Our robot group needs a motor for a main axis of its six-axis industrial arm: a servo motor with its own helical pinion, a holding brake and a resolver. We'd build 1,500 a year. It has to give 11 N m all day at 3,000 rpm with no fan, 24 N m for a second or two, and run up to 4,500 rpm. The axis averages 1,000 rpm, and at rated torque I want 30,000 hours from the bearings. With the power off the brake must hold at least 16 N m. Keep the motor under 17 kg.

The gearbox is fixed. It has a 143 H7 bore and four M10 bolts on a 180 mm circle, put in from the motor's side. The front of the motor hangs in gear oil, which must never reach the windings. The wheel wants a pinion of normal module 1.25, 12 teeth, 20 degrees left-hand, shift +0.4, with full teeth from 80 to 100 mm in front of the mounting face. Past 75 mm there's room only for a shaft of up to 30 mm and the pinion. Behind the face you have 200 mm without leads, and the flange must fit a 185 mm square. The arm's dry connection box seals against our back end with four M5 screws at 44 x 132 mm. The drive gives 400 V, 9 A steady and 20 A briefly. The brake supply is 24 V and can sag by a tenth. Leads end in the arm's 12-way latching plug (13 A pins) and a nine-pin D-sub.

Price it as a solid middle-range industrial part. Brake and resolver get serviced, and the oil side should stay shut when they do. We're a motor builder with a good machine shop, but we have no gear grinder, and this volume won't pay for pressure-casting dies.

## Design

## What the pinion does to the motor

The pitch radius is 1.25 × 12 / cos 20° / 2 = 7.98 mm. The tooth force is therefore 11 / 0.00798 = 1.38 kN rated and 3.0 kN at peak. With the separating force, the peak load across the shaft is 3.2 kN. The helix adds 3.0 × tan 20° = 1.1 kN of thrust, in either direction. All of this acts at Z = 90, measured from the mounting face toward the pinion.

## Sitting through the flange

| Choice | Taken | Alternative | Why it loses |
|---|---|---|---|
| Stator | 128 mm, on both sides of the flange | All behind the flange | The front end turns reach Z = 37. Moving them behind the face takes the back from 182 to 219 mm. Winning 19 mm back takes a 146 mm stator, whose body, with the same 8 mm walls, would run into the bolts' seats |
| Brake | Behind the rear bearing | Between rotor and bearing | Service would mean taking off the rear housing and its bearing first |
| Pinion | Separate, pressed in | Cut on the shaft | The 30 mm seal track ends at Z = 73, too close behind the teeth for a hob to run out |
| Bearing seats | Steel liners | Bare aluminium | From 20 to 124 °C a 72 mm seat opens by 72 × 10.4e-6 × 104 = 0.08 mm |

The nose has to pass the 143 mm bore, so it is 141 mm across. A 128 mm stator leaves it about 6 mm of wall. A 135 mm stator would leave 2.5.

Nose, flange and body are one casting, because that wall keeps the oil out. The flange is 168 mm square. The M10 heads clear the body by over 5 mm.

## Torque without a fan

The magnets reach a radius of 38 mm over 80 mm. At an assumed 22 kPa of air-gap shear they give 2 × 22,000 × π × 0.038² × 0.08 = 16 N m. That leaves room above 11 N m for natural cooling.

There are 18 slots and 6 poles. Cogging repeats every 20°, so the two rows of magnets stand 10° apart and their main ripples cancel. Glass tape holds the magnets, with 0.6 mm of running clearance.

The winding should give 1.24 N m per ampere, an estimate to be tested. That means 8.9 A rated and 19.4 A at peak. At 4,500 rpm the back-EMF is 1.24 × 471 / √3 = 337 V, which leaves limited voltage for torque.

## A pinion pressed into the shaft

The teeth are hobbed from end to end. On the 22 mm shank their tips are ground to 16.04 mm for a 16 mm bore, so no shoulder notches the core. At the loosest fit, 0.025 mm, the pressure is about 117 MPa on some 60% of the surface. It holds 0.15 × 117 × π × 16 × 20.5 × 0.6 × 8 mm = 87 N m against a peak of 24.

The flanks stay as hobbed and hardened, for want of a gear grinder.

## Bearings that stay tight when hot

A 6306 in front takes the thrust both ways. A 6205 behind floats against a wave spring. Their centres are 124.5 mm apart and the pinion overhangs by 45 mm, so the front bearing carries about 2.04 kN at rated torque, with the rotor's weight. With 0.5 kN of thrust the equivalent load is 2.14 kN. Life is (28.1 / 2.14)³ million turns, about 12,500 h at 3,000 rpm or 37,500 h at 1,000.

The front liner is at least 0.096 mm oversize, and stays tight for 0.096 / (78 × 10.4e-6) = 118 K, to 138 °C. Its seat should reach 124 °C when the thermistors trip, an estimate to be tested.

The front shield stands 0.3 mm off its ledge, so its spigot clamps the outer ring. Three M5 screws at 2 N m give about 3 × 2 / (0.2 × 0.005) = 6 kN against 1.1 kN of thrust.

## Keeping the oil in front

- An O-ring of 146 × 4 mm lies in a dovetail groove in the mounting face. It is stretched over the inner wall, so it stays in while the motor is fitted.
- A fluoro-rubber lip seal runs on a hardened, ground track.
- An O-ring seals the shield in the liner. The liner's own press fit closes the last path.
- The shield's screw holes are blind.

The pilot is turned to 142.93 mm. The housing cools on the bonded stator and stays up to 0.07 mm wider.

## Brake and resolver at the dry end

Six springs of 150 N press a disc between two steel faces at a mean radius of 33 mm: 2 × 0.30 × 900 × 0.033 = 18 N m. The gap is 0.2 mm. Hot and at 21.6 V the coil should pull 1,640 N. When wear doubles the gap it should still pull 980 N, against about 870 from the springs.

The resolver's can turns in a register in the rear cover, so its zero can be set and then clamped.

## Pieces at 1,500 a year

| Pieces | Material | Process and what it asks |
|---|---|---|
| Two housings, shield, cover | A356 | Gravity die: draft, then turned seats |
| Laminations, 230 + 230 | M270-35A | Stamped: 690,000 a year pay for dies |
| Slot liners, wedges, separators | PET laminate | Slit film, folded and cut off |
| Shaft | 42CrMo4 | Turned, track hardened, seats ground |
| Pinion | 16MnCr5 | Hobbed, case-hardened, shank ground |
| Bearing liners | C45 | Turned, honed once shrunk in |
| Balancing rings | Brass | Turned, shrunk on |
| Brake core, armature, end plate | S235 | Core turned; plates laser cut and ground |
| Brake hub; spacers | C45; 11SMnPb30 | Turned; hub also hobbed and broached |
| Friction disc | Phenolic | Pressed, faced, broached |
| Brake springs | Spring steel | Coiled |
| Resolver can | 6061-T6 | Turned from bar |

Bearings, seals, magnets, brake coil, resolver, thermistors, plugs and fasteners are bought. The stator's copper wire is bought and wound in-house.

## Leads

Each phase has two 1 mm² wires and two pins, so a 13 A pin carries 10 A at peak. The phase and thermistor wires pass a window in the rear housing. They run past the brake's moving parts in a sleeve and leave through a strain relief in the cover. The resolver's three pairs leave from its can.

## Assembly and service

1. Shrink in the front liner, and bond in the wound stator from behind.
2. Push the front bearing into its liner by its outer ring.
3. Bring the rotor in from behind on a fixture that resists the magnets. A tube backs the inner ring while the journal is pressed in, so no force passes the balls.
4. Fit shim, circlip and shield, then the rear housing.
5. Add the brake as a bench-tested unit, then hub, cover and resolver.
6. Fit the strain reliefs, lip seal, flange O-ring and plugs.

Brake and resolver come out from behind with the oil side shut. The power plug's pins must come out before the cover slides off its lead, and the resolver's zero is set again afterwards. With the brake out, or lifted to set the zero, the arm can drop. The service instructions that go out with each motor therefore have it put where its weight doesn't turn the axis and propped or slung both ways first, with just enough play for the rotor to turn to its zero, and kept so until the zero is set and the brake holds again.

## Check against the brief

| Target | Verdict |
|---|---|
| 11 N m at 3,000 rpm without fan; 24 N m peak | To be tested; currents lie just inside 9 and 20 A |
| 4,500 rpm | To be tested; 337 V of back-EMF |
| Bearings 30,000 h | Not shown: 37,500 h of fatigue life in front, the more heavily loaded; about 31,000 h if the wave spring's 100 N always adds to the thrust. Unground teeth add shocks that these sums leave out, and 10% more load costs a quarter of the life. That and the grease's life in the hot seat have to be worked out before release; if they fall short, the front needs a bearing of higher rating or a grease rated for more heat |
| Brake 16 N m | 18 N m calculated, about 17 worn; friction to be tested |
| Brake lifts at 24 V less a tenth | To be tested; thin margin when worn |
| Under 17 kg | About 14 kg estimated; to be weighed |
| 200 mm behind the face | Met: 182 mm, over the strain relief |
| 185 mm square | Met: 168 mm |
| Gearbox bore, bolts and pinion | Bolts and pinion met, with four 12 mm holes on 180 mm and full teeth from 77.5 to 101.5 mm; room past 75 mm met, as only the shaft's 26 mm collar and the pinion reach there; the pilot comes to 143.00 mm at most if the housing swells as estimated, so it is gauged after bonding |
| Connection box | Screws met: four M5 at 44 × 132 mm. The seal isn't shown: our back face narrows to about 2.9 mm between cover and notches, so the gasket's outline has to be checked against it |
| Plugs | Met: the 12-way plug takes 12 wires, the nine-pin D-sub six |
| No oil at the windings | To be tested |
| Oil side shut in service | Met: shield, lip seal and flange joint aren't undone |
| Middle-range price | Not costed; needs suppliers' prices and our shop times before release |

Weak spots that stay open:
- Unground flanks will be noisier, and tooth life with the real wheel needs a test. If it fails, the flanks have to be ground outside.
- The shield's screws must never get the usual M5 torque, which would make the shield yield. Nothing on the motor says so yet: the shield has to be marked with 2 N m.
- The back has no seal of its own and relies on the box's gasket.

design.py (build123d, millimetres) builds the pieces and their assembly, and ends with product, the parts list, where each made piece names the folder of its shop programs. Its other words: bodies: what moves as one, the first standing still; joins: how the copies of a body hold; joints: a tree, each at 0 in the pose drawn; after: joints that move first; flexible: thin and springy; stops: copies that meet at the end of a range; springs: their two ends; cables: drawn only; order: each copy with the way it comes from, and how far; show: about six seconds of the product at work; stands: false if it is held, hung or bolted down; mounted: what a wall, door or bench holds; beside: lies by the product; part_of: the larger machine; in_place: wound, tied or threaded where it sits; yearly: how many are made in a year; spec: the ratings, loads, sizes and flows of such a product; drives: what moves each axis; tolerances: datums, sizes and fits that matter, by piece. Part 1 of 3:

FILE: design.py
"""Robot-axis servo motor with helical pinion, holding brake and resolver: 6 poles, 11 N m, 3,000 rpm.

Every piece has the shaft's axis as its z, with +z toward the pinion and +y up. Names that end in _Z
are measured from the flange's mounting face.
"""
import functools
import math

from build123d import *


# ---- General
RATED_TORQUE, PEAK_TORQUE, TOP_RPM = 11, 24, 4500  # N m
DRAFT = 1  # degrees, on long cast walls
STOCK = 1.5  # on the machined faces of the two housings
LID_STOCK = 1  # on those of the shield and the cover
LEAD_IN = 0.5
REGISTER_PLAY = 0.01  # comes off the spigot
BEARING_GRIP, K5 = 0.01, [-0.008, 0.001]  # the journals as drawn, and the k5 limits from there
BOND = 0.05  # room for adhesive or resin, a side
CLEARANCE = {3: 3.4, 4: 4.5, 5: 5.5, 6: 6.6}
PITCH = {3: 0.5, 4: 0.7, 5: 0.8, 6: 1.0}
CORD, CORD_GROOVE_DEPTH, CORD_GROOVE_W = 2, 1.55, 2.8  # the two inner O-rings, ISO 3601-2 radial grooves

# ---- Main housing
FLANGE_SIDE = 168
FLANGE_CORNER_D = 201.5
FLANGE_T = 13
BOLT_CIRCLE = 180  # four M10 into the robot's gear housing
BOLT_HOLE = 12
BOLT_SEAT_D, BOLT_SEAT_DEPTH = 20, 1.2
FACE_RING_BORE, FACE_RING_CORD = 146, 4
FACE_GROOVE_D, FACE_GROOVE_DEPTH = 153.5, 3.2
FACE_GROOVE_FLOOR, FACE_GROOVE_FLANK = 6.5, 82  # a dovetail, which keeps the ring in while the motor is fitted
FACE_GROOVE_ENTRY = (FACE_GROOVE_D / 2, 0)  # where its cutter goes in
SEAM_Z = -87
BODY_R = 72  # half the hexagon's width over its flats, at the seam
BODY_CORNER_R = 6
PILOT_D, PILOT_L, PILOT_LEAD = 143, 3, 1.5  # centres the pinion in the gear housing's H7 bore
PILOT_SWELL = 0.07  # comes off the pilot as turned: the housing cools on the bonded stator, and stays up to so much wider
PILOT_R = (PILOT_D - PILOT_SWELL) / 2
NOSE_R = 70.5
NOSE_DRAFT = 2
SHOULDER_Z = 57.5
SHOULDER_ROUND, SHOULDER_FILLET = 6, 5
SNOUT_R = 55.5
SNOUT_Z = 73
SNOUT_EDGE = 0.6
RECESS_D = 100.6
LEDGE_Z, LEDGE_BACK_Z = 61.5, 50  # the wall that carries the front bearing and the shield
LEDGE_BOSS_Z, LEDGE_BOSS_R = 41, 48
DOWEL_D, DOWEL_L, DOWEL_Z, DOWEL_PROUD = 4, 10, -50, 1.8  # stands in the stator's seat from below, and clocks the stator
DOWEL_HOLE = 3.98  # reamed under size: its grip alone keeps the dowel in
STATOR_SEAT_D = 128
STATOR_SHOULDER_W = 3.5
SPIGOT_D, SPIGOT_L = 131, 8
CASE_SCREW_CIRCLE, CASE_SCREW_L = 152, 20
CASE_SCREW_ANGLES = (60, 120, 240, 300)

# ---- Rear housing, from the seam
REAR_L = 57
REAR_STEP = 0.3  # it stands this much proud of the main housing
LUG_T = 7
BLOCK_HALF_W, NOTCH_FLOOR = 29.8, 56.6  # at the back
NOTCH_DRAFT, NOTCH_R = 1.5, 3
EDGE_R = 1
SCREW_SEAT_D, SCREW_SEAT_DEPTH = 11, 1.1
WALL_FRONT, WALL_BACK = 2, -6  # the wall that carries bearing and brake
BRAKE_PAD_R = 50.5
BEARING_BOSS_R = 34
CHAMBER_R = 60.5
OUTLET_ANGLE = 120  # the power lead runs back from the winding at this angle round the shaft
WINDOW_R, WINDOW_W, WINDOW_ANGLE = 54.7, 9, 6  # for the leads
COVER_D, COVER_SEAT_DEPTH = 124, 6
COVER_SCREW_CIRCLE, COVER_SCREW_L, BOSS_W = 113, 12, 9
COVER_SCREW_ANGLES = (45, 135, 225, 315)
EARTH_R, EARTH_ANGLE, EARTH_SEAT, EARTH_SCREW_L = 55.3, 80, -10, 8
EARTH_SEAT_L, EARTH_SEAT_W, LUG_PALM_T = 6, 10, 1.6
LOCK_WASHER = (4.6, 7.6, 0.9)  # DIN 127 B, M4
BOX_HOLES, BOX_THREAD_L = (44, 132), 10  # M5, for the robot's connection box

# ---- Front shield, from the ledge
SHIELD_D, SHIELD_T = 100, 11
POCKETS, POCKET_R1, POCKET_R2, POCKET_DEPTH = 12, 25, 46, 6
POCKET_CORNER_R, POCKET_DRAFT = 2.5, 5
RIB_W = 3.4
SHIELD_BOSS_R = 8
SHIELD_SCREW_CIRCLE, SHIELD_SCREW_L = 88, 16
SHIELD_SCREW_ANGLES = (30, 150, 270)
COUNTERBORE_D, COUNTERBORE_DEPTH = 10, 5.5
SHIELD_SPIGOT_L, SHIELD_GROOVE = 7, -2
SHIELD_NIP = 0.3  # the shield stands so far off the ledge: its spigot clamps the bearing with 6 kN, its screws thread-locked at 2 N m and no more
SEAL_BORE, SEAL_D, SEAL_W, SEAL_SEAT = 30, 44, 7, 3
SEAL_LIP_D, RELIEF_D, RELIEF_TOP = 41, 61, 1.5

# ---- Bearings: bore, outside, width, inner ring's outside
FRONT_BEARING = (30, 72, 19, 44.6)  # L10 under the pinion at 11 N m: 12,500 h at 3,000 rpm, 38,000 h at an axis's mean 1,000 rpm
REAR_BEARING = (25, 52, 15, 33.6)
FRONT_BEARING_Z = LEDGE_Z - SHIELD_SPIGOT_L - FRONT_BEARING[2]
REAR_BEARING_Z = SEAM_Z
FLOAT_PLAY = 0.01
# Both run in steel liners, which are still tight in the aluminium when the thermistors trip. Their bores are honed once they are shrunk in, and are drawn so
FRONT_LINER_D, FRONT_LINER_GRIP, FRONT_LINER_COLLAR, FRONT_LINER_LIP = 78, 0.1, (80.5, 2), (63, 3)  # collar and lip: diameter, thickness
REAR_LINER_D, REAR_LINER_GRIP = 58, 0.1
LINER_LIMITS = [0, 0.02]  # on their outsides
FRONT_LINER_SEAT_LIMITS = [-0.015, 0.004]  # K6: this fit also keeps the oil out
BEARING_SHIM = (30.1, 42, 1)  # DIN 988, made up to 1.4 at most with thin rings on the bearing's side, so that the inner ring has under 0.05 of end play
WAVE_OD, WAVE_ID, WAVE_T, WAVE_HIGH = 51.6, 43.5, 0.6, 2.4
# DIN 471: groove diameter, groove width, thickness, lug, back, gap
CIRCLIP_30 = (28.6, 1.6, 1.5, 5, 3.5, 4.2)
CIRCLIP_20 = (19, 1.3, 1.2, 4, 2.6, 3.6)

# ---- Stator
SHEET_T, SHEETS = 0.35, 230
STACK_L = SHEET_T * SHEETS
STACK_FRONT_Z = 19
STACK_Z = STACK_FRONT_Z - STACK_L
STATOR_D, STATOR_BORE = STATOR_SEAT_D - 2 * BOND, 78
SLOTS, TOOTH_W, SLOT_TOP, SLOT_TOP_R, SLOT_BOTTOM, SLOT_MOUTH = 18, 7, 41, 0.8, 55.5, 2.6
LINER_T, LINER_CUFF, LINER_TIP = 0.25, 3, 42
WEDGE_BACK, WEDGE_TIP, WEDGE_R = 41, 45.5, 1.2
COILS, COIL_SPAN = SLOTS // 2, 3
END_TURN_L, END_TURN_LIFT = 18, 4
END_TURN_INNER, END_TURN_OUTER = (41.5, 49), (50, 57.3)
SEPARATOR_ARC, SEPARATOR_FOLDS, SEPARATOR_R, SEPARATOR_LEG, SEPARATOR_CLEAR = (36.5, 62.5), (38, 55), 3.2, 9, 0.6
LINK_RING_D, LINK_RING_W, LINK_RING_T = 108, 7, 2.5
THERMISTOR_D, THERMISTOR_L, THERMISTOR_R = 3.2, 6, sum(END_TURN_INNER) / 2
THERMISTOR_ANGLES = (90, 130, 170)  # one in an end turn of each phase
STATOR_NOTCH_W, STATOR_NOTCH_DEPTH = DOWEL_D + 0.1, 2

# ---- Rotor
POLES, ROTOR_CORE_D, ROTOR_BORE = 6, 68, 34
NIB_W, NIB_H, NIB_R = 4, 1, 0.3
LIGHTENING_D, LIGHTENING_CIRCLE = 7, 52
MAGNET_T, MAGNET_L, MAGNET_GAP, MAGNET_CROWN_R = 4, 40, 0.1, 27
SKEW = 180 / SLOTS  # between the two rows of magnets; with their crowns it leaves 0.2 N m of cogging, peak to peak
TAPE_T = 0.4
BALANCE_D, BALANCE_T = 74, 4
BALANCE_GRIP = 0.08  # the rings are shrunk on at 200 C, before the magnets are fitted
BALANCE_BORE = ROTOR_BORE - BALANCE_GRIP
ROTOR_KEY = (10, 8, 70, 5, 3.3)  # DIN 6885 A: width, height, length, depth in the shaft, depth in the hub

# ---- Shaft and pinion
COLLAR_D, COLLAR_Z, TRACK_END_Z = 26, 77.5, 73
TRACK_D, TRACK_Z = 29.94, 63.6
SHAFT_SHOULDER_D, REAR_SHOULDER_D, BRAKE_NECK_D = 40, 31, 24
HUB_BORE, TAIL_D, TAIL_CENTRE_D = 20, 9.52, 5.5
TAIL_KEY = (2, 2, 8, 1.2, 1)  # DIN 6885 A
PINION_MODULE, PINION_TEETH, PINION_HELIX, PINION_SHIFT, PINION_L = 1.25, 12, -20, 0.4, 25  # the flanks are hobbed and hardened, and stay unground
PINION_EDGE = 1
CENTRE_D, CENTRE_PILOT_D, CENTRE_DEPTH = 5, 2.5, 5
# The teeth run on through the shank, where their tips are ground down to the press fit, so that no shoulder notches the core
SHANK_D, SHANK_L, SHANK_LEAD, SHANK_ROOT_R, SHANK_GRIP = 16, 22, 1.5, 0.4, 0.04  # holds 90 N m at its loosest
PRESSURE_ANGLE = 20

# ---- Brake: a unit that is built, run in and tried on the bench, and goes in on three screws
BRAKE_D, BRAKE_BORE = 100, 27
CORE_L, CORE_PILOT_D, CORE_PILOT_L, CORE_PILOT_PLAY = 23, 40, 2.5, 0.04
COIL_GROOVE_D, COIL_GROOVE_W, COIL_GROOVE_DEPTH, COIL_SINK = 65, 11, 16.5, 1
LEAD_SLOT_W, LEAD_NOTCH_D, ACCESS_W = 6, 16, 10
BRAKE_CIRCLE = 88  # of its bolts, its springs and the screws that hold it
BRAKE_BOLT_ANGLES, BRAKE_BOLT_L = (105, 225, 345), 30  # they catch 5.8 before the springs bear, and draw the unit shut
CORE_SCREW_ANGLES, CORE_SCREW_L, CORE_COUNTERBORE_DEPTH = (45, 165, 285), 20, 10.5
SPRING_ANGLES, SPRING_POCKET_D, SPRING_POCKET_DEPTH = (15, 75, 135, 195, 255, 315), 9.5, 17.5
SPRING_D, SPRING_WIRE, SPRING_COILS, SPRING_FREE = 9, 1.6, 7, 24.1  # 150 N each: the brake holds 18 N m at a friction of 0.30
AIR_GAP = 0.2  # at 130 C and 21.6 V the coil pulls 1,640 N, and 980 N when the gap has worn to 0.4
# Remanence holds the lifted armature with 240 N against the springs' 930, so it drops off without a shim.
ARMATURE_T, END_PLATE_T, END_PLATE_BORE = 7.8, 4.8, 44
HUB_RECESS_D, HUB_RECESS_DEPTH = 43, 3
SPACER_D, SPACER_BORE, SPACER_EDGE, SPACER_PLAY = 8, 5.3, 0.3, 0.2
DISC_D, DISC_T, LINING_D, DISC_RELIEF = 77, 5, 56, 0.5
HUB_MODULE, HUB_TEETH, HUB_L, HUB_CLEAR, SPLINE_PLAY = 2, 18, 16, 2, 0.05
HUB_KEY = (6, 6, 14, 3.5, 2.8)  # DIN 6885 A
SPACER_L = AIR_GAP + ARMATURE_T + DISC_T
SPRING_L = SPRING_POCKET_DEPTH + AIR_GAP
CORE_Z = SEAM_Z + WALL_BACK
POLE_Z = CORE_Z - CORE_L
SPRING_Z = POLE_Z - AIR_GAP
ARMATURE_Z = SPRING_Z - ARMATURE_T
DISC_Z = ARMATURE_Z - DISC_T
END_PLATE_Z = DISC_Z - END_PLATE_T
HUB_Z = ARMATURE_Z + HUB_RECESS_DEPTH - HUB_CLEAR - HUB_L

# ---- Rear cover (from its seat and resolver
# The back has no seal of its own: it lies dry in the robot's connection box, whose gasket bears on the rear housing.
COVER_T, COVER_WEB, COVER_RIM_W = 6, 3, 10
COVER_BOSS_D, COVER_BORE, CLAMP_BOSS_D, CLAMP_BOSS_H = 54, 42, 8, 1.5
CAN_D, CAN_L, CAN_EDGE_R = 48, 35, 1.5
CAN_SWELL = 0.03  # comes off the can as turned: it cools on the bonded resolver stator, and its register stays so much wider
CAN_SINK, CAN_FLANGE_T, CAN_GROOVE_D, CAN_GROOVE_W = 2, 2.4, 44, 2.5  # a servo flange
CAN_BORE, CAN_END_T, CAN_OUTLET_R, CAN_OUTLET_ANGLE = 35, 1.5, 11, 249
RESOLVER_D, RESOLVER_L, RESOLVER_BORE, RESOLVER_GAP, RESOLVER_SINK = 37, 16, 21, 0.4, 1  # size 15
RESOLVER_PLAY = 0.02  # of its stator in the can
RESOLVER_SHIM = (10, 16, 0.5)  # DIN 988, picked from 0.1 to 1 so that rotor and stator stand level within 0.1
CLAMP_CIRCLE, CLAMP_D, CLAMP_T, CLAMP_SCREW_L = 55, 10, 2, 8
CLAMP_ANGLES = (30, 150, 270)
TAIL_WASHER_D, TAIL_WASHER_T, TAIL_SCREW_L = 12, 3, 12
OUTLET_R, OUTLET_SEAT_D, OUTLET_SEAT_DEPTH, OUTLET_PAD_D = 53.5, 18, 3.5, 18
# strain relief bushings: hole, its flats, thickest panel, head, its height, length, cord
POWER_BUSH = (14, 12.6, 3, 17, 7.2, 18, 8)
SIGNAL_BUSH = (8, 7.3, 1.6, 11, 4.8, 12, 3.8)
BUSH_HOLE_CORNER_R = 2.5
COVER_Z = SEAM_Z - REAR_L + COVER_SEAT_DEPTH
COVER_FACE_Z = COVER_Z - COVER_T
CAN_Z = COVER_FACE_Z + CAN_SINK
RESOLVER_Z = CAN_Z - RESOLVER_SINK - RESOLVER_L
TAIL_Z = RESOLVER_Z + 0.5

# ---- Leads, plugs and labels
SLEEVE_WALL = 0.5
SLEEVE_FLARE = 2  # from the bushing to the full diameter; the root is shrunk on the wires
POWER_SLEEVE = (12, 40.5, -18, 8, 15)  # diameter, straight, rise in degrees, run, bend radius
POWER_SLEEVE_Z = POLE_Z + 4  # it covers the wires past all that moves in the brake
SIGNAL_SLEEVE = (6, 17.5, 49, 27, 7)
LEAD_SLEEVE_D, LEAD_SLEEVE_L, LEAD_SLEEVE_CUT, LEAD_JOINT_L = 8, 14, 4.5, 4  # through the rear housing's window
POWER_WIRE, BRAKE_WIRE, SIGNAL_WIRE = 1.7, 1.3, 0.9
POWER_FAN = 1.35  # the wires spread so far toward the sleeve's mouth
CORE_LAY, OUTER_LAY, SIGNAL_LAY = 0.87, 2.6, 0.92  # from the middle of a bundle
PLUG_PITCH, PLUG_W, PLUG_DEPTH, PLUG_L, PLUG_PIN_L, PLUG_ENTRY_L = 5.08, 17, 21, 25, 6, 6  # 3 x 4 ways, size 16 contacts
PLUG_PLACE = Location((-19, 55, -177.5), (-89, -22, -57))
DSUB_FLANGE, DSUB_HOLES, DSUB_SHELL, DSUB_PITCH = (30.8, 12.5), 25, (17.7, 9.1), (2.77, 2.84)  # IEC 60807-3, DE-9
DSUB_PLACE = Location((-4, 23, -209.5), (-123, 9, 8))
HOT_LABEL, SHOCK_LABEL, PLUG_LABEL, LABEL_T = (39, 65), (23, 20), (17, 14), 0.2
CAN_LABEL_W, CAN_LABEL_EDGE, CAN_LABEL_ANGLES = 20, 3, (66, 174)

MOTOR = Plane((0, 0, FLANGE_SIDE / 2), x_dir=(0, 1, 0), z_dir=(1, 0, 0)).location
OUTLET_TURN = Rot(0, 0, OUTLET_ANGLE - 90)
UPRIGHT = (Align.CENTER, Align.CENTER, Align.MIN)
HANGING = (Align.CENTER, Align.CENTER, Align.MAX)


def tan(degrees):
    return math.tan(math.radians(degrees))


def polar(r, degrees):
    return r * math.cos(math.radians(degrees)), r * math.sin(math.radians(degrees))


def on_circle(d, angles, z=0):
    return [(*polar(d / 2, a), z) for a in angles]


def outline(corners, plane=Plane.XY):
    """A closed sketch through (u, v) corners; a third number rounds the corner."""
    with BuildSketch(plane) as sketch:
        Polygon(*[c[:2] for c in corners], align=None)
        for u, v, radius in (c for c in corners if len(c) == 3):
            fillet(sketch.vertices().sort_by_distance((u, v, 0))[0], radius)
    return sketch.sketch


def section(*corners):
    """Half a section through the axis, from (radius, z) corners."""
    return outline(corners, Plane.XZ)


def tube_section(bore, d, z0, z1, edge=0.0):
    """The section of a plain ring, its edges broken by edge."""
    a, b = bore / 2, d / 2
    if not edge:
        return section((a, z0), (b, z0), (b, z1), (a, z1))
    return section((a + edge, z0), (b - edge, z0), (b, z0 + edge), (b, z1 - edge), (b - edge, z1), (a + edge, z1), (a, z1 - edge), (a, z0 + edge))


def thread_depths(size, engaged):
    """How deep a blind hole is tapped, and drilled at full diameter, for a screw that goes in so far."""
    return engaged + 2 * PITCH[size], engaged + 4 * PITCH[size]


def tapped_hole(size, engaged):
    """A blind tapped hole, down from z = 0, with its countersink and the drill's point."""
    tapped, drilled = thread_depths(size, engaged)
    r, core = size / 2, (size - PITCH[size]) / 2
    with BuildPart() as hole:
        revolve(section((0, 0), (r + 0.2, 0), (r, -0.2), (r, -tapped), (core, -tapped), (core, -drilled), (0, -drilled - core / tan(70))), Axis.Z)
    return hole.part


def bush_hole(d, flats, panel, *_):
    """A strain relief bushing's hole, up from z = 0; its two flats keep the lead from twisting."""
    with BuildPart() as hole:
        with BuildSketch() as sketch:
            Circle(d / 2)
            Rectangle(2 * d, flats, mode=Mode.INTERSECT)
            fillet(sketch.vertices().filter_by(lambda v: abs(v.Y) > 1), BUSH_HOLE_CORNER_R)
        extrude(amount=panel + 0.5)
    return hole.part


def from_behind(points):
    return [Location(p, (180, 0, 0)) for p in points]


# ======================================================================== Castings

def body_outline(r, z):
    """The hexagon of both housings; its side corners are rounded off by the inscribed circle."""
    x, y = polar(r, 30)
    corner = r * tan(30)
    with BuildSketch(Plane.XY.offset(z)) as sketch:
        with BuildLine():
            for s in (1, -1):
                ThreePointArc((s * x, -s * y), (s * r, 0), (s * x, s * y))
                FilletPolyline((s * x, s * y), (s * corner, s * r), (-s * corner, s * r), (-s * x, s * y), radius=BODY_CORNER_R)
        make_face()
    return sketch.sketch


def tongues(r, width, angles, z, run=10):
    """Round-nosed bosses or notches on radius r that run outward."""
    with BuildSketch(Plane.XY.offset(z)) as sketch:
        for angle in angles:
            with Locations(polar(r + run / 2, angle)):
                SlotCenterToCenter(run, width, rotation=angle)
    return sketch.sketch


@functools.cache
def main_housing_casting():
    back = SEAM_Z - STOCK
    front = SNOUT_Z + STOCK
    mouth = STATOR_SEAT_D / 2 - STOCK
    inside = mouth - (LEDGE_BACK_Z - back) * tan(DRAFT)
    ledge = FRONT_LINER_D / 2 - STOCK
    recess = RECESS_D / 2 - STOCK
    pilot = PILOT_D / 2 + STOCK
    with BuildPart() as room:
        revolve(section((0, back), (mouth, back), (inside, LEDGE_BACK_Z, 6), (LEDGE_BOSS_R + 1, LEDGE_BACK_Z, 3), (LEDGE_BOSS_R, LEDGE_BOSS_Z, 2), (ledge, LEDGE_BOSS_Z),
                        (ledge - 0.7, LEDGE_Z + STOCK), (0, LEDGE_Z + STOCK)), Axis.Z)
    with BuildPart() as casting:
        # flange
        with BuildSketch(Plane.XY.offset(STOCK)):
            Rectangle(FLANGE_SIDE, FLANGE_SIDE)
            Circle(FLANGE_CORNER_D / 2, mode=Mode.INTERSECT)
        extrude(amount=-FLANGE_T - STOCK, taper=DRAFT)
        fillet(casting.faces().sort_by(Axis.Z)[0].edges(), EDGE_R)
        # body
        extrude(body_outline(BODY_R + (-FLANGE_T - SEAM_Z) * tan(DRAFT), -FLANGE_T), back + FLANGE_T, taper=DRAFT)
        fillet(casting.faces().filter_by(Plane.XY).sort_by(Axis.Z)[1].inner_wires()[0].edges(), 3)
        # nose
        revolve(section((0, 0), (NOSE_R + 6, 0), (NOSE_R + 6, STOCK), (pilot, STOCK), (pilot - 0.2, PILOT_L), (NOSE_R, PILOT_L + PILOT_LEAD, 2),
                        (NOSE_R - (SHOULDER_Z - PILOT_L - PILOT_LEAD) * tan(NOSE_DRAFT), SHOULDER_Z, SHOULDER_ROUND),
                        (SNOUT_R + (SNOUT_Z - SHOULDER_Z) * tan(NOSE_DRAFT), SHOULDER_Z, SHOULDER_FILLET),
                        (SNOUT_R - STOCK * tan(NOSE_DRAFT), front), (0, front)), Axis.Z)
        add(room.part, mode=Mode.SUBTRACT)
        revolve(section((0, LEDGE_Z + STOCK), (recess - 0.5, LEDGE_Z + STOCK, 1), (recess, front), (0, front)), Axis.Z, mode=Mode.SUBTRACT)
    return casting.part


# turned faces of the main housing, as (radius, z)
NOSE_PILOT = [(NOSE_R, 2 * PILOT_L), (NOSE_R, PILOT_L + PILOT_LEAD), (PILOT_R, PILOT_L), (PILOT_R, 0)]
HOUSING_BORE = [(SPIGOT_D / 2 + 1, SEAM_Z), (SPIGOT_D / 2, SEAM_Z + 1.7), (SPIGOT_D / 2, SEAM_Z + SPIGOT_L + 1), (STATOR_SEAT_D / 2, SEAM_Z + SPIGOT_L + 4),
                (STATOR_SEAT_D / 2, STACK_FRONT_Z), (STATOR_SEAT_D / 2 - STATOR_SHOULDER_W - 1, STACK_FRONT_Z)]
LINER_SEAT_Z, COLLAR_SEAT_R = LEDGE_Z - FRONT_LINER_COLLAR[1], FRONT_LINER_COLLAR[0] / 2 + 0.1
HOUSING_RECESS = [(RECESS_D / 2 + 0.3, SNOUT_Z), (RECESS_D / 2, SNOUT_Z - 0.3), (RECESS_D / 2, LEDGE_Z), (COLLAR_SEAT_R, LEDGE_Z), (COLLAR_SEAT_R, LINER_SEAT_Z),
                  (FRONT_LINER_D / 2 + 0.3, LINER_SEAT_Z), (FRONT_LINER_D / 2, LINER_SEAT_Z - 0.5), (FRONT_LINER_D / 2, LEDGE_BOSS_Z - 1)]
DOWEL_PLANE = Plane((0, DOWEL_PROUD - STATOR_SEAT_D / 2, DOWEL_Z), x_dir=(1, 0, 0), z_dir=(0, -1, 0))
SHIELD_ENGAGED = SHIELD_SCREW_L - (SHIELD_T - COUNTERBORE_DEPTH)
CASE_ENGAGED = CASE_SCREW_L - (LUG_T - SCREW_SEAT_DEPTH)
BOLT_ANGLES = (45, 135, 225, 315)


def make_main_housing():
    with BuildPart() as housing:
        add(main_housing_casting())
        # seam face, stator seat, and the seat of the bearing's liner
        revolve(section((FLANGE_SIDE, SEAM_Z - 5), (FLANGE_SIDE, SEAM_Z), *HOUSING_BORE, (0, STACK_FRONT_Z), (0, SEAM_Z - 5)), Axis.Z, mode=Mode.SUBTRACT)
        revolve(section((SNOUT_R + 5, SNOUT_Z + 5), (SNOUT_R + 5, SNOUT_Z), *HOUSING_RECESS, (0, LEDGE_BOSS_Z - 1), (0, SNOUT_Z + 5)), Axis.Z, mode=Mode.SUBTRACT)
        # pilot, mounting face with the O-ring's groove, and the rim's edge
        revolve(section(*NOSE_PILOT, (FLANGE_SIDE, 0), (FLANGE_SIDE, 2 * PILOT_L)), Axis.Z, mode=Mode.SUBTRACT)
        groove, floor = FACE_GROOVE_D / 2, FACE_GROOVE_FLOOR / 2
        mouth = floor - FACE_GROOVE_DEPTH / tan(FACE_GROOVE_FLANK)
        revolve(section((groove - mouth, 0), (groove - floor, -FACE_GROOVE_DEPTH), (groove + floor, -FACE_GROOVE_DEPTH), (groove + mouth, 0)), Axis.Z, mode=Mode.SUBTRACT)
        with Locations(FACE_GROOVE_ENTRY):
            Cylinder(floor + 0.15, FACE_GROOVE_DEPTH, align=HANGING, mode=Mode.SUBTRACT)
        revolve(section((SNOUT_R - SNOUT_EDGE, SNOUT_Z), (SNOUT_R + 1, SNOUT_Z - SNOUT_EDGE - 1), (SNOUT_R + 1, SNOUT_Z)), Axis.Z, mode=Mode.SUBTRACT)
        with Locations(*on_circle(BOLT_CIRCLE, BOLT_ANGLES)):
            CounterSinkHole(BOLT_HOLE / 2, BOLT_HOLE / 2 + 0.4, FLANGE_T + 1, counter_sink_angle=90)
        with Locations(*on_circle(BOLT_CIRCLE, BOLT_ANGLES, BOLT_SEAT_DEPTH - FLANGE_T)):
            Cylinder(BOLT_SEAT_D / 2, 5, align=HANGING, mode=Mode.SUBTRACT)
        with Locations(*on_circle(SHIELD_SCREW_CIRCLE, SHIELD_SCREW_ANGLES, LEDGE_Z)):
            add(tapped_hole(5, SHIELD_ENGAGED), mode=Mode.SUBTRACT)
        with Locations(*from_behind(on_circle(CASE_SCREW_CIRCLE, CASE_SCREW_ANGLES, SEAM_Z))):
            add(tapped_hole(6, CASE_ENGAGED), mode=Mode.SUBTRACT)
        with Locations(DOWEL_PLANE):
            Cylinder(DOWEL_HOLE / 2, 2 * DOWEL_L, align=UPRIGHT, mode=Mode.SUBTRACT)
    return housing.part


@functools.cache
def rear_housing_casting():
    back = -REAR_L - STOCK
    floor = WALL_BACK + 0.5
    spigot = SPIGOT_D / 2 + STOCK
    bore = REAR_LINER_D / 2 - STOCK
    lip = CORE_PILOT_D / 2 - STOCK
    boss_top = REAR_BEARING[2] + STOCK
    seat = COVER_SEAT_DEPTH - REAR_L - STOCK
    with BuildPart() as room:
        revolve(section((0, back), (COVER_D / 2 - 0.8, back), (COVER_D / 2 - 1, seat), (CHAMBER_R, seat), (CHAMBER_R - (floor - seat) * tan(DRAFT), floor, 2),
                        (BRAKE_PAD_R, floor), (BRAKE_PAD_R - 1, WALL_BACK - 1), (0, WALL_BACK - 1)), Axis.Z)
        extrude(tongues(COVER_SCREW_CIRCLE / 2, BOSS_W + 2 * (floor - seat) * tan(DRAFT), COVER_SCREW_ANGLES, floor), seat - floor, taper=DRAFT, mode=Mode.SUBTRACT)
        extrude(tongues(EARTH_R, BOSS_W, [EARTH_ANGLE], floor), EARTH_SEAT - 1 - floor, taper=DRAFT, mode=Mode.SUBTRACT)
        fillet(room.edges().filter_by(GeomType.PARABOLA), 2.5)  # where the bosses meet the wall
    with BuildPart() as casting:
        extrude(body_outline(BODY_R + REAR_STEP + STOCK * tan(DRAFT), STOCK), back - STOCK, taper=DRAFT)
        # four notches for the case screws leave a block above and below
        with BuildSketch(Plane.XY.offset(back)):
            with GridLocations(2 * BLOCK_HALF_W + 50, 2 * NOTCH_FLOOR + 50, 2, 2):
                RectangleRounded(50, 50, NOTCH_R + 1.3)
        extrude(amount=-LUG_T - back, taper=NOTCH_DRAFT, mode=Mode.SUBTRACT)
        long_edges = casting.edges().filter_by(GeomType.LINE).filter_by(lambda e: 40 < e.length < 55 and e.center().Z > back + 1)
        fillet(long_edges.filter_by(lambda e: abs(e.center().Y) > BODY_R - 3 or abs(e.center().X) > 45), EDGE_R)
        # spigot and bearing boss
        revolve(section((0, 0), (spigot + 3, 0), (spigot + 3, STOCK), (spigot + 0.2, STOCK, 1.5), (spigot, SPIGOT_L + STOCK), (CHAMBER_R, SPIGOT_L + STOCK), (CHAMBER_R - 0.4, WALL_FRONT, 1),
                        (BEARING_BOSS_R + 0.7, WALL_FRONT, 3), (BEARING_BOSS_R, boss_top), (0, boss_top)), Axis.Z)
        revolve(section((0, boss_top), (bore, boss_top), (bore - 0.5, 1 - WAVE_HIGH, 1), (lip, 1 - WAVE_HIGH), (lip - 0.3, WALL_BACK - 1), (0, WALL_BACK - 1)), Axis.Z, mode=Mode.SUBTRACT)
        add(room.part, mode=Mode.SUBTRACT)
        with BuildSketch(Plane.XY.offset(WALL_FRONT)):
            SlotArc(Edge.make_circle(WINDOW_R, start_angle=OUTLET_ANGLE - WINDOW_ANGLE / 2, end_angle=OUTLET_ANGLE + WINDOW_ANGLE / 2), WINDOW_W)
        extrude(amount=WALL_BACK - WALL_FRONT, taper=2, mode=Mode.SUBTRACT)
    return casting.part


REAR_SPIGOT = [(SPIGOT_D / 2 - 0.8, SPIGOT_L), ((SPIGOT_D - REGISTER_PLAY) / 2, SPIGOT_L - 0.8), ((SPIGOT_D - REGISTER_PLAY) / 2, 0)]
REAR_LINER_SEAT = [(REAR_LINER_D / 2 + LEAD_IN, REAR_BEARING[2]), (REAR_LINER_D / 2, REAR_BEARING[2] - 1), (REAR_LINER_D / 2, -WAVE_HIGH), (CORE_PILOT_D / 2, -WAVE_HIGH)]
COVER_SEAT = [(COVER_D / 2 + 0.6, -REAR_L), (COVER_D / 2, 1.5 - REAR_L), (COVER_D / 2, COVER_SEAT_DEPTH - REAR_L), (BRAKE_PAD_R, COVER_SEAT_DEPTH - REAR_L)]
SPIGOT_GROOVE = 3  # from the seam to the groove's near flank
COVER_ENGAGED = COVER_SCREW_L - COVER_T
BOX_POINTS = [(sx * BOX_HOLES[0] / 2, sy * BOX_HOLES[1] / 2, -REAR_L) for sx, sy in ((1, 1), (-1, 1), (-1, -1), (1, -1))]


def make_rear_housing():
    with BuildPart() as housing:
        add(rear_housing_casting())
        # seam face, spigot with its O-ring groove, seat of the bearing's liner
        revolve(section((FLANGE_SIDE, 0), (FLANGE_SIDE, 20), (CHAMBER_R - 2, 20), (CHAMBER_R - 2, SPIGOT_L), *REAR_SPIGOT), Axis.Z, mode=Mode.SUBTRACT)
        revolve(tube_section(SPIGOT_D - 2 * CORD_GROOVE_DEPTH, SPIGOT_D + 1, SPIGOT_GROOVE, SPIGOT_GROOVE + CORD_GROOVE_W), Axis.Z, mode=Mode.SUBTRACT)
        revolve(section((0, 20), (BEARING_BOSS_R + 2, 20), (BEARING_BOSS_R + 2, REAR_BEARING[2]), *REAR_LINER_SEAT,
                        (CORE_PILOT_D / 2, WALL_BACK + LEAD_IN), (CORE_PILOT_D / 2 + LEAD_IN, WALL_BACK), (0, WALL_BACK)), Axis.Z, mode=Mode.SUBTRACT)
        # back face, cover seat and the brake's pad
        revolve(section((0, -REAR_L - 5), (FLANGE_SIDE, -REAR_L - 5), (FLANGE_SIDE, -REAR_L), *COVER_SEAT, (BRAKE_PAD_R, WALL_BACK), (0, WALL_BACK)), Axis.Z, mode=Mode.SUBTRACT)
        with Locations(*on_circle(CASE_SCREW_CIRCLE, CASE_SCREW_ANGLES, SCREW_SEAT_DEPTH - LUG_T)):
            Cylinder(CLEARANCE[6] / 2, LUG_T, align=UPRIGHT, mode=Mode.SUBTRACT)
            Cylinder(SCREW_SEAT_D / 2, REAR_L, align=HANGING, mode=Mode.SUBTRACT)
        with Locations(*on_circle(BRAKE_CIRCLE, CORE_SCREW_ANGLES, WALL_BACK)):
            Cylinder(5 / 2, 10, align=UPRIGHT, mode=Mode.SUBTRACT)  # M5 through
        with Locations(*from_behind(on_circle(COVER_SCREW_CIRCLE, COVER_SCREW_ANGLES, COVER_SEAT_DEPTH - REAR_L))):
            add(tapped_hole(4, COVER_ENGAGED), mode=Mode.SUBTRACT)
        with BuildSketch(Plane.XY.offset(EARTH_SEAT)):  # bare seat for the earth lug
            with Locations(polar(EARTH_R - 0.6, EARTH_ANGLE)):
                SlotCenterToCenter(EARTH_SEAT_L, EARTH_SEAT_W, rotation=EARTH_ANGLE + 90)
        extrude(amount=-3, mode=Mode.SUBTRACT)
        with Locations(*on_circle(2 * EARTH_R, [EARTH_ANGLE], EARTH_SEAT)):
            Cylinder(4 / 2, WALL_FRONT - EARTH_SEAT, align=UPRIGHT, mode=Mode.SUBTRACT)  # M4 through
        with Locations(*from_behind(BOX_POINTS)):
            add(tapped_hole(5, BOX_THREAD_L), mode=Mode.SUBTRACT)
    return housing.part


SHIELD_SPIGOT_R = (FRONT_BEARING[1] - REGISTER_PLAY) / 2


@functools.cache
def front_shield_casting():
    s = LID_STOCK
    face = SHIELD_T + s
    with BuildPart() as casting:
        revolve(section((SEAL_LIP_D / 2 - s - 0.3, RELIEF_TOP - s), (RELIEF_D / 2 - s - 0.3, RELIEF_TOP - s, 1), (RELIEF_D / 2 - s, -SHIELD_SPIGOT_L - s),
                        (SHIELD_SPIGOT_R + s, -SHIELD_SPIGOT_L - s), (SHIELD_SPIGOT_R + s + 0.3, -s, 1.5), (SHIELD_D / 2 + s + 0.4, -s),
                        (SHIELD_D / 2 + s, face), (SEAL_D / 2 - s, face), (SEAL_D / 2 - s - 0.3, SEAL_SEAT + s)), Axis.Z)
        with BuildSketch(Plane.XY.offset(face)) as pockets:
            Circle(POCKET_R2)
            Circle(POCKET_R1, mode=Mode.SUBTRACT)
            with PolarLocations(SHIELD_D / 4, POCKETS):
                Rectangle(SHIELD_D / 2, RIB_W, mode=Mode.SUBTRACT)
            with Locations(*on_circle(SHIELD_SCREW_CIRCLE, SHIELD_SCREW_ANGLES)):
                Circle(SHIELD_BOSS_R, mode=Mode.SUBTRACT)
            fillet(pockets.vertices(), POCKET_CORNER_R)
        extrude(amount=-POCKET_DEPTH - s, taper=POCKET_DRAFT, mode=Mode.SUBTRACT)
        fillet(casting.edges().filter_by_position(Axis.Z, SHIELD_T - POCKET_DEPTH - 0.01, SHIELD_T - POCKET_DEPTH + 0.01), 1.5)
    return casting.part


SHIELD_HUB = [(SHIELD_SPIGOT_R - LEAD_IN, -SHIELD_SPIGOT_L), (SHIELD_SPIGOT_R, LEAD_IN - SHIELD_SPIGOT_L), (SHIELD_SPIGOT_R, SHIELD_NIP),
              (SHIELD_D / 2 - LEAD_IN, SHIELD_NIP), (SHIELD_D / 2, SHIELD_NIP + LEAD_IN)]
SHIELD_RELIEF = [(RELIEF_D / 2 + LEAD_IN, -SHIELD_SPIGOT_L), (RELIEF_D / 2, LEAD_IN - SHIELD_SPIGOT_L), (RELIEF_D / 2, RELIEF_TOP), (SEAL_LIP_D / 2, RELIEF_TOP)]
SHIELD_SEAL_SEAT = [(SEAL_D / 2 + 0.4, SHIELD_T), (SEAL_D / 2, SHIELD_T - 1), (SEAL_D / 2, SEAL_SEAT), (SEAL_LIP_D / 2, SEAL_SEAT)]
SHIELD_RIM = [(SHIELD_D / 2 - 0.3, SHIELD_T), (SHIELD_D / 2, SHIELD_T - 0.3)]


def make_front_shield():
    with BuildPart() as shield:
        add(front_shield_casting())
        revolve(section(*SHIELD_HUB, *SHIELD_RIM[::-1], *SHIELD_SEAL_SEAT, *SHIELD_RELIEF[::-1]), Axis.Z, mode=Mode.INTERSECT)
        revolve(tube_section(FRONT_BEARING[1] - 2 * CORD_GROOVE_DEPTH, FRONT_BEARING[1] + 1, SHIELD_GROOVE - CORD_GROOVE_W, SHIELD_GROOVE), Axis.Z, mode=Mode.SUBTRACT)
        with Locations(*on_circle(SHIELD_SCREW_CIRCLE, SHIELD_SCREW_ANGLES, SHIELD_T)):
            CounterBoreHole(CLEARANCE[5] / 2, COUNTERBORE_D / 2, COUNTERBORE_DEPTH, SHIELD_T)
    return shield.part


@functools.cache
def rear_cover_casting():
    s = LID_STOCK
    rim, web, boss = COVER_D / 2 - COVER_RIM_W, COVER_WEB - COVER_T, COVER_BOSS_D / 2
    with BuildPart() as casting:
        revolve(section((COVER_BORE / 2 - s - 0.3, -COVER_T - s), (COVER_D / 2 + s + 0.3, -COVER_T - s), (COVER_D / 2 + s, s), (rim + 1, s), (rim, web, 2),
                        (boss + 0.5, web, 2), (boss - 1, 0), (COVER_BORE / 2 - s, 0)), Axis.Z)
        with BuildSketch(Plane.XY.offset(web)):
            with Locations(*on_circle(CLAMP_CIRCLE, CLAMP_ANGLES)):
                Circle(CLAMP_BOSS_D / 2 + 0.4)
        extrude(amount=CLAMP_BOSS_H - web, taper=5)
        with BuildSketch(Plane.XY.offset(web)):  # pad for the strain relief
            with Locations(polar(rim, OUTLET_ANGLE)):
                Circle(OUTLET_PAD_D / 2)
        extrude(amount=s - web, taper=5)
    return casting.part


COVER_RIM = [(COVER_D / 2 - 0.7, 0), ((COVER_D - REGISTER_PLAY) / 2, -0.7), ((COVER_D - REGISTER_PLAY) / 2, 0.3 - COVER_T), (COVER_D / 2 - 0.3, -COVER_T)]
COVER_FACED_R = COVER_D / 2 - COVER_RIM_W - OUTLET_PAD_D / 2 - 1
COVER_REGISTER = [(CAN_D / 2 + 0.4, -COVER_T), (CAN_D / 2, 0.4 - COVER_T), (CAN_D / 2, CAN_SINK - COVER_T), (COVER_BORE / 2, CAN_SINK - COVER_T)]


def make_rear_cover():
    with BuildPart() as cover:
        add(rear_cover_casting())
        revolve(section(*COVER_RIM, *COVER_REGISTER, (COVER_BORE / 2, 5), (COVER_FACED_R, 5), (COVER_FACED_R, 0)), Axis.Z, mode=Mode.INTERSECT)
        with Locations(*on_circle(COVER_SCREW_CIRCLE, COVER_SCREW_ANGLES)):
            Hole(CLEARANCE[4] / 2)
        with Locations(*on_circle(CLAMP_CIRCLE, CLAMP_ANGLES)):
            Hole(3 / 2)  # M3 through
        with Locations(OUTLET_TURN * Location((0, OUTLET_R, OUTLET_SEAT_DEPTH - COVER_T))):
            add(bush_hole(*POWER_BUSH), mode=Mode.SUBTRACT)
        extrude(tongues(OUTLET_R, OUTLET_SEAT_D, [OUTLET_ANGLE], -COVER_T), OUTLET_SEAT_DEPTH, mode=Mode.SUBTRACT)
    return cover.part


CAN_R = (CAN_D - REGISTER_PLAY - CAN_SWELL) / 2
CAN_SEAT = [(RESOLVER_D / 2 + LEAD_IN, 0), ((RESOLVER_D + RESOLVER_PLAY) / 2, -LEAD_IN), ((RESOLVER_D + RESOLVER_PLAY) / 2, -RESOLVER_SINK - RESOLVER_L), (CAN_BORE / 2, -RESOLVER_SINK - RESOLVER_L),
            (CAN_BORE / 2, CAN_END_T - CAN_L)]


def make_resolver_can():
    with BuildPart() as can:
        revolve(section(*CAN_SEAT, (0, CAN_END_T - CAN_L), (0, -CAN_L), (CAN_R, -CAN_L, CAN_EDGE_R), (CAN_R, -LEAD_IN), (CAN_R - LEAD_IN, 0)), Axis.Z)
        revolve(tube_section(CAN_GROOVE_D, CAN_D + 1, -CAN_FLANGE_T - CAN_GROOVE_W, -CAN_FLANGE_T), Axis.Z, mode=Mode.SUBTRACT)
        with Locations((*polar(CAN_OUTLET_R, CAN_OUTLET_ANGLE), -CAN_L)):
            add(bush_hole(*SIGNAL_BUSH), mode=Mode.SUBTRACT)
    return can.part


# the front liner stands with its shoulder for the bearing on z = 0
FRONT_LINER_L, FRONT_LINER_R = LEDGE_Z - FRONT_BEARING_Z, (FRONT_LINER_D + FRONT_LINER_GRIP) / 2
FRONT_LINER_OUTSIDE = [(FRONT_LINER_R - LEAD_IN, -FRONT_LINER_LIP[1]), (FRONT_LINER_R, 1.5 - FRONT_LINER_LIP[1]), (FRONT_LINER_R, LINER_SEAT_Z - FRONT_BEARING_Z),
                       (FRONT_LINER_COLLAR[0] / 2, LINER_SEAT_Z - FRONT_BEARING_Z), (FRONT_LINER_COLLAR[0] / 2, FRONT_LINER_L)]
FRONT_LINER_BORE = [(FRONT_BEARING[1] / 2 + LEAD_IN, FRONT_LINER_L), (FRONT_BEARING[1] / 2, FRONT_LINER_L - 1), (FRONT_BEARING[1] / 2, 0), (FRONT_LINER_LIP[0] / 2, 0)]
REAR_LINER_L = REAR_BEARING[2] + WAVE_HIGH


def make_front_liner():
    with BuildPart() as liner:
        revolve(section(*FRONT_LINER_OUTSIDE, *FRONT_LINER_BORE, (FRONT_LINER_LIP[0] / 2, -FRONT_LINER_LIP[1])), Axis.Z)
    return liner.part


def make_rear_liner():
    with BuildPart() as liner:
        revolve(tube_section(REAR_BEARING[1] + FLOAT_PLAY, REAR_LINER_D + REAR_LINER_GRIP, 0, REAR_LINER_L, LEAD_IN), Axis.Z)
    return liner.part


# ======================================================================== Stator

def slot_half_width(x, inset=0.0):
    """Half the width of a slot at x, between teeth with parallel flanks."""
    return x * tan(180 / SLOTS) - (TOOTH_W / 2 + inset) / math.cos(math.pi / SLOTS)


def mirrored(corners):
    return [*corners, *[(c[0], -c[1], *c[2:]) for c in corners[::-1]]]


# the slots are pear-shaped: their round bottom touches both flanks
SLOT_CENTRE = (SLOT_BOTTOM + TOOTH_W / 2) / (1 + math.sin(math.pi / SLOTS))
SLOT_BOTTOM_R = SLOT_BOTTOM - SLOT_CENTRE
SLOT_NECK = [(STATOR_BORE / 2 - 1, SLOT_MOUTH / 2), (STATOR_BORE / 2 + 1, SLOT_MOUTH / 2), (SLOT_TOP, slot_half_width(SLOT_TOP), SLOT_TOP_R)]

STATOR_NOTCH = [(side * STATOR_NOTCH_W / 2, rise - STATOR_D / 2, 0.3) for side, rise in ((1, -1), (1, STATOR_NOTCH_DEPTH), (-1, STATOR_NOTCH_DEPTH), (-1, -1))]


def slot_outline(inset, top):
    """The room in a slot, inset from its flanks and bottom."""
    x, y = polar(SLOT_BOTTOM_R - inset, 90 + 180 / SLOTS)
    x, half = SLOT_CENTRE + x, slot_half_width(top, inset)
    with BuildSketch() as sketch:
        with BuildLine():
            Polyline((x, y), (top, half), (top, -half), (x, -y))
            ThreePointArc((x, -y), (SLOT_BOTTOM - inset, 0), (x, y))
        make_face()
    return sketch.sketch


def make_stator_lamination():
    with BuildPart() as lamination:
        with BuildSketch():
            Circle(STATOR_D / 2)
            Circle(STATOR_BORE / 2, mode=Mode.SUBTRACT)
            with PolarLocations(0, SLOTS):
                add(outline(mirrored([*SLOT_NECK, (SLOT_TOP + 3, slot_half_width(SLOT_TOP + 3))])), mode=Mode.SUBTRACT)
                add(slot_outline(0, SLOT_TOP + 2), mode=Mode.SUBTRACT)
            add(outline(STATOR_NOTCH), mode=Mode.SUBTRACT)
        extrude(amount=SHEET_T)
    return lamination.part


def make_slot_liner():
    with BuildPart() as liner:
        with BuildSketch(Plane.XY.offset(-LINER_CUFF)):
            add(slot_outline(BOND, LINER_TIP))
            add(slot_outline(BOND + LINER_T, LINER_TIP - 1), mode=Mode.SUBTRACT)
        extrude(amount=STACK_L + 2 * LINER_CUFF)
    return liner.part


def wedge_outline(inset, tip):
    """The mouth end of a slot, inset from the outside of its wedge."""
    back, side = WEDGE_BACK + inset, 2 * BOND + LINER_T + inset
    return outline(mirrored([(tip, slot_half_width(tip, side)), (back, slot_half_width(back, side), WEDGE_R - inset)]))


def make_slot_wedge():
    with BuildPart() as wedge:
        with BuildSketch(Plane.XY.offset(-LINER_CUFF)):
            add(wedge_outline(0, WEDGE_TIP))
            add(wedge_outline(LINER_T, WEDGE_TIP + 1), mode=Mode.SUBTRACT)
        extrude(amount=STACK_L + 2 * LINER_CUFF)
    return wedge.part


def end_turn_outline():
    """A coil's end turn in plan: it leaves its slot on the outside, and crosses to the inside between the two slots that it spans."""
    pitch = 360 / SLOTS
    stations = [(-0.3 * pitch, END_TURN_OUTER), (1.25 * pitch, END_TURN_OUTER), (1.75 * pitch, END_TURN_INNER), ((COIL_SPAN + 0.3) * pitch, END_TURN_INNER)]
    with BuildSketch() as sketch:
        with BuildLine():
            for side in (0, 1):
                points = [polar(radii[side], angle) for angle, radii in stations]
                RadiusArc(points[0], points[1], -END_TURN_OUTER[side])
                Line(points[1], points[2])
                RadiusArc(points[2], points[3], -END_TURN_INNER[side])
            for angle, radii in (stations[0], stations[-1]):
                Line(polar(radii[0], angle), polar(radii[1], angle))
        make_face()
        fillet(sketch.vertices(), 3)
    return sketch.sketch


SEPARATOR_MIDDLE_R = END_TURN_INNER[1] + BOND + LINER_T / 2
SEPARATOR_H = END_TURN_L - LINER_CUFF - 2 * SEPARATOR_CLEAR

def separator_line():
    """From the outside of the end turns to their inside, between one coil and the next."""
    with BuildLine() as line:
        arc = CenterArc((0, 0), SEPARATOR_MIDDLE_R, SEPARATOR_ARC[0], SEPARATOR_ARC[1] - SEPARATOR_ARC[0])
        for start, way, angle in zip((arc @ 0, arc @ 1), (-(arc % 0), arc % 1), SEPARATOR_FOLDS):
            fold = JernArc(start, way, SEPARATOR_R, angle)
            Line(fold @ 1, fold @ 1 + (fold % 1) * SEPARATOR_LEG)
    return line.wire()


def make_phase_separator():
    with BuildPart() as separator:
        with BuildSketch():
            trace(separator_line().edges(), LINER_T)
        extrude(amount=SEPARATOR_H, dir=(0, 0, 1))
    return separator.part


def make_stator_winding():
    pitch = 360 / SLOTS
    with BuildPart() as end_turn:
        extrude(end_turn_outline().moved(Location((0, 0, END_TURN_LIFT))), END_TURN_L - END_TURN_LIFT, dir=(0, 0, 1))
        fillet(end_turn.faces().sort_by(Axis.Z)[-1].edges(), 2.5)
        with BuildSketch(Plane.XY.offset(LINER_CUFF + 0.5)):  # the necks from the slots
            with Locations((END_TURN_OUTER[0] + 2.3, 0)):
                RectangleRounded(3.4, 8, 1)
            with Locations(polar(END_TURN_INNER[0] + 4, COIL_SPAN * pitch)):
                RectangleRounded(5.5, 6, 1, rotation=COIL_SPAN * pitch)
        extrude(amount=END_TURN_LIFT - LINER_CUFF)
    with BuildPart() as coil:
        with BuildSketch(Plane.XY.offset(-LINER_CUFF - 0.5)):
            with PolarLocations(0, 2, angular_range=2 * COIL_SPAN * pitch):
                add(slot_outline(2 * BOND + LINER_T, WEDGE_TIP + 0.5))
                add(wedge_outline(LINER_T + BOND, WEDGE_TIP + 1))
        extrude(amount=STACK_L + 2 * LINER_CUFF + 1)
        add(end_turn.part.moved(Location((0, 0, STACK_L))))
        add(end_turn.part.mirror(Plane.XY))
    with BuildPart() as winding:
        with PolarLocations(0, COILS):
            add(coil.part)
        # the links between the coils and the star point, each in glass sleeving and laced on the rear end turns, as one ring
        revolve(tube_section(LINK_RING_D - LINK_RING_W, LINK_RING_D + LINK_RING_W, -END_TURN_L - LINK_RING_T, 0.5 - END_TURN_L, 0.7), Axis.Z)
        with BuildSketch(Plane(OUTLET_TURN * Location((0, WINDOW_R, -END_TURN_L - LINK_RING_T + 1)))):  # the joints to the six leads, as one stub
            Circle(LEAD_SLEEVE_D / 2 - SLEEVE_WALL - BOND)
            split(bisect_by=Plane.XZ.offset(2 * CORE_LAY), keep=Keep.BOTTOM)
        extrude(amount=-LEAD_JOINT_L - 1)
        with Locations(*on_circle(2 * THERMISTOR_R, THERMISTOR_ANGLES, -END_TURN_L)):  # the turns close round the thermistors
            Cylinder(THERMISTOR_D / 2 + BOND, THERMISTOR_L + BOND, align=UPRIGHT, mode=Mode.SUBTRACT)
    return winding.part


def make_thermistor():
    with BuildPart() as thermistor:
        Cylinder(THERMISTOR_D / 2, THERMISTOR_L, align=UPRIGHT)
        fillet(thermistor.edges().sort_by(Axis.Z)[-1], 0.8)
    return thermistor.part


# ======================================================================== Rotor

ROTOR_HOLE = ROTOR_BORE + 2 * BOND
ROTOR_KEYWAY = [(side * (ROTOR_KEY[0] / 2 + 0.02), ROTOR_BORE / 2 + rise, 0.3) for side, rise in ((1, -3), (1, ROTOR_KEY[4]), (-1, ROTOR_KEY[4]), (-1, -3))]
CROWN_CENTRE = ROTOR_CORE_D / 2 + MAGNET_T - MAGNET_CROWN_R


def make_rotor_lamination():
    """A gap between its poles stands half the skew off the keyway; the rear half of the stack is turned over."""
    with BuildPart() as lamination:
        with BuildSketch():
            Circle(ROTOR_CORE_D / 2)
            with PolarLocations(ROTOR_CORE_D / 2, POLES, 180 / POLES + SKEW / 2):
                RectangleRounded(2 * NIB_H, NIB_W, NIB_R)  # nibs place the magnets
            with PolarLocations(LIGHTENING_CIRCLE / 2, POLES, SKEW / 2):
                Circle(LIGHTENING_D / 2, mode=Mode.SUBTRACT)
            Circle(ROTOR_HOLE / 2, mode=Mode.SUBTRACT)
            add(outline(ROTOR_KEYWAY), mode=Mode.SUBTRACT)
        extrude(amount=SHEET_T)
    return lamination.part


def make_magnet():
    with BuildPart() as magnet:
        with BuildSketch():
            with Locations((CROWN_CENTRE, 0)):
                Circle(MAGNET_CROWN_R)
            Circle(ROTOR_CORE_D / 2 + BOND, mode=Mode.SUBTRACT)
            apex = (NIB_W / 2 + MAGNET_GAP) / math.sin(math.pi / POLES)
            Polygon((apex, 0), (apex + 50, -50 * tan(180 / POLES)), (apex + 50, 50 * tan(180 / POLES)), align=None, mode=Mode.INTERSECT)
        extrude(amount=MAGNET_L)
    return magnet.part


def make_rotor_tape():
    """Drawn tight over the crowns of one row of magnets."""
    with BuildPart() as tape:
        with BuildSketch():
            for radius, mode in ((MAGNET_CROWN_R + TAPE_T, Mode.ADD), (MAGNET_CROWN_R, Mode.SUBTRACT)):
                add(outline([(*polar(CROWN_CENTRE + radius / math.cos(math.pi / POLES), 360 * k / POLES), radius) for k in range(POLES)]), mode=mode)
        extrude(amount=MAGNET_L)
    return tape.part


def make_balancing_ring():
    with BuildPart() as ring:
        revolve(tube_section(BALANCE_BORE, BALANCE_D, 0, BALANCE_T, LEAD_IN), Axis.Z)
    return ring.part


ROTOR_SHOULDER_Z = STACK_FRONT_Z + BALANCE_T
ROTOR_SEAT_END_Z = STACK_Z - BALANCE_T - 2
REAR_SHOULDER_Z = REAR_BEARING_Z + REAR_BEARING[2]
BEARING_SHIM_Z = FRONT_BEARING_Z + FRONT_BEARING[2]
FRONT_CLIP_Z = BEARING_SHIM_Z + BEARING_SHIM[2]
ROTOR_KEY_Z = STACK_Z + STACK_L / 2
HUB_KEY_Z = HUB_Z + HUB_L / 2
TAIL_KEY_Z = RESOLVER_Z + RESOLVER_L / 2
TAIL_SHOULDER_Z = RESOLVER_Z + RESOLVER_L + RESOLVER_SHIM[2]
# the shaft's steps, from its largest diameter toward each end: diameter, where it ends, the chamfer there, and whether it is ground
SHAFT_FRONT = [(SHAFT_SHOULDER_D, FRONT_BEARING_Z, LEAD_IN, False), (FRONT_BEARING[0] + BEARING_GRIP, TRACK_Z, 0, True), (TRACK_D, TRACK_END_Z, 0.8, True), (COLLAR_D, COLLAR_Z, LEAD_IN, False)]
SHAFT_TAIL = [(SHAFT_SHOULDER_D, ROTOR_SHOULDER_Z, LEAD_IN, False), (ROTOR_BORE, ROTOR_SEAT_END_Z, 1, True), (REAR_SHOULDER_D, REAR_SHOULDER_Z, 0.3, False),
              (REAR_BEARING[0] + BEARING_GRIP, REAR_BEARING_Z - 1, 0.4, True), (BRAKE_NECK_D, HUB_Z + HUB_L, 0.3, False), (HUB_BORE - 0.02, TAIL_SHOULDER_Z, LEAD_IN, True),
              (TAIL_D - REGISTER_PLAY, TAIL_Z, LEAD_IN, True)]
SHAFT_MIDDLE_Z = ROTOR_SHOULDER_Z + 2
TAIL_ENGAGED = TAIL_SCREW_L - TAIL_WASHER_T - (TAIL_Z - RESOLVER_Z)
SHANK_BORE_L = SHANK_L + 3
KEYWAYS = ((ROTOR_KEY, ROTOR_BORE, ROTOR_KEY_Z), (HUB_KEY, HUB_BORE, HUB_KEY_Z), (TAIL_KEY, TAIL_D, TAIL_KEY_Z))


def shaft_profile(steps, stock=0.0):
    """(radius, z) from the middle of the shaft to one end; stock stays on the ground steps."""
    points, z = [], SHAFT_MIDDLE_Z
    for d, end, edge, ground in steps:
        extra = stock * ground
        points.append((d / 2 + extra, z))
        if edge:
            points.append((d / 2 + extra, end - math.copysign(edge + extra, end - z)))
        points.append((d / 2 - edge + extra * (not edge), end))
        z = end
    return points


def make_shaft():
    with BuildPart() as shaft:
        revolve(section((0, COLLAR_Z), *shaft_profile(SHAFT_FRONT)[:0:-1], *shaft_profile(SHAFT_TAIL)[1:], (0, TAIL_Z)), Axis.Z)
        revolve(tube_section(CIRCLIP_30[0], SHAFT_SHOULDER_D, FRONT_CLIP_Z, FRONT_CLIP_Z + CIRCLIP_30[1]), Axis.Z, mode=Mode.SUBTRACT)
        revolve(tube_section(CIRCLIP_20[0], BRAKE_NECK_D, HUB_Z - CIRCLIP_20[1], HUB_Z), Axis.Z, mode=Mode.SUBTRACT)
        # the pinion's seat
        r = SHANK_D / 2
        revolve(section((0, COLLAR_Z), (r + LEAD_IN, COLLAR_Z), (r, COLLAR_Z - LEAD_IN), (r, COLLAR_Z - SHANK_BORE_L), (0, COLLAR_Z - SHANK_BORE_L - r / tan(70))), Axis.Z, mode=Mode.SUBTRACT)
        with Locations(*from_behind([(0, 0, TAIL_Z)])):
            add(tapped_hole(4, TAIL_ENGAGED), mode=Mode.SUBTRACT)
        revolve(section((0, TAIL_Z), (TAIL_CENTRE_D / 2, TAIL_Z), (0, TAIL_Z + TAIL_CENTRE_D / 2 / tan(30))), Axis.Z, mode=Mode.SUBTRACT)  # seat for the tailstock's centre
        for (width, _, length, depth, _), d, z in KEYWAYS:
            with BuildSketch(Plane((0, d / 2 - depth, z), x_dir=(0, 0, 1), z_dir=(0, 1, 0))):
                SlotOverall(length, width)
            extrude(amount=10, mode=Mode.SUBTRACT)
    return shaft.part


def gear_radii(module, teeth, helix=0, shift=0):
    """Pitch, tip and root radius."""
    pitch = module * teeth / math.cos(math.radians(helix)) / 2
    return pitch, pitch + module * (1 + shift), pitch - module * (1.25 - shift)
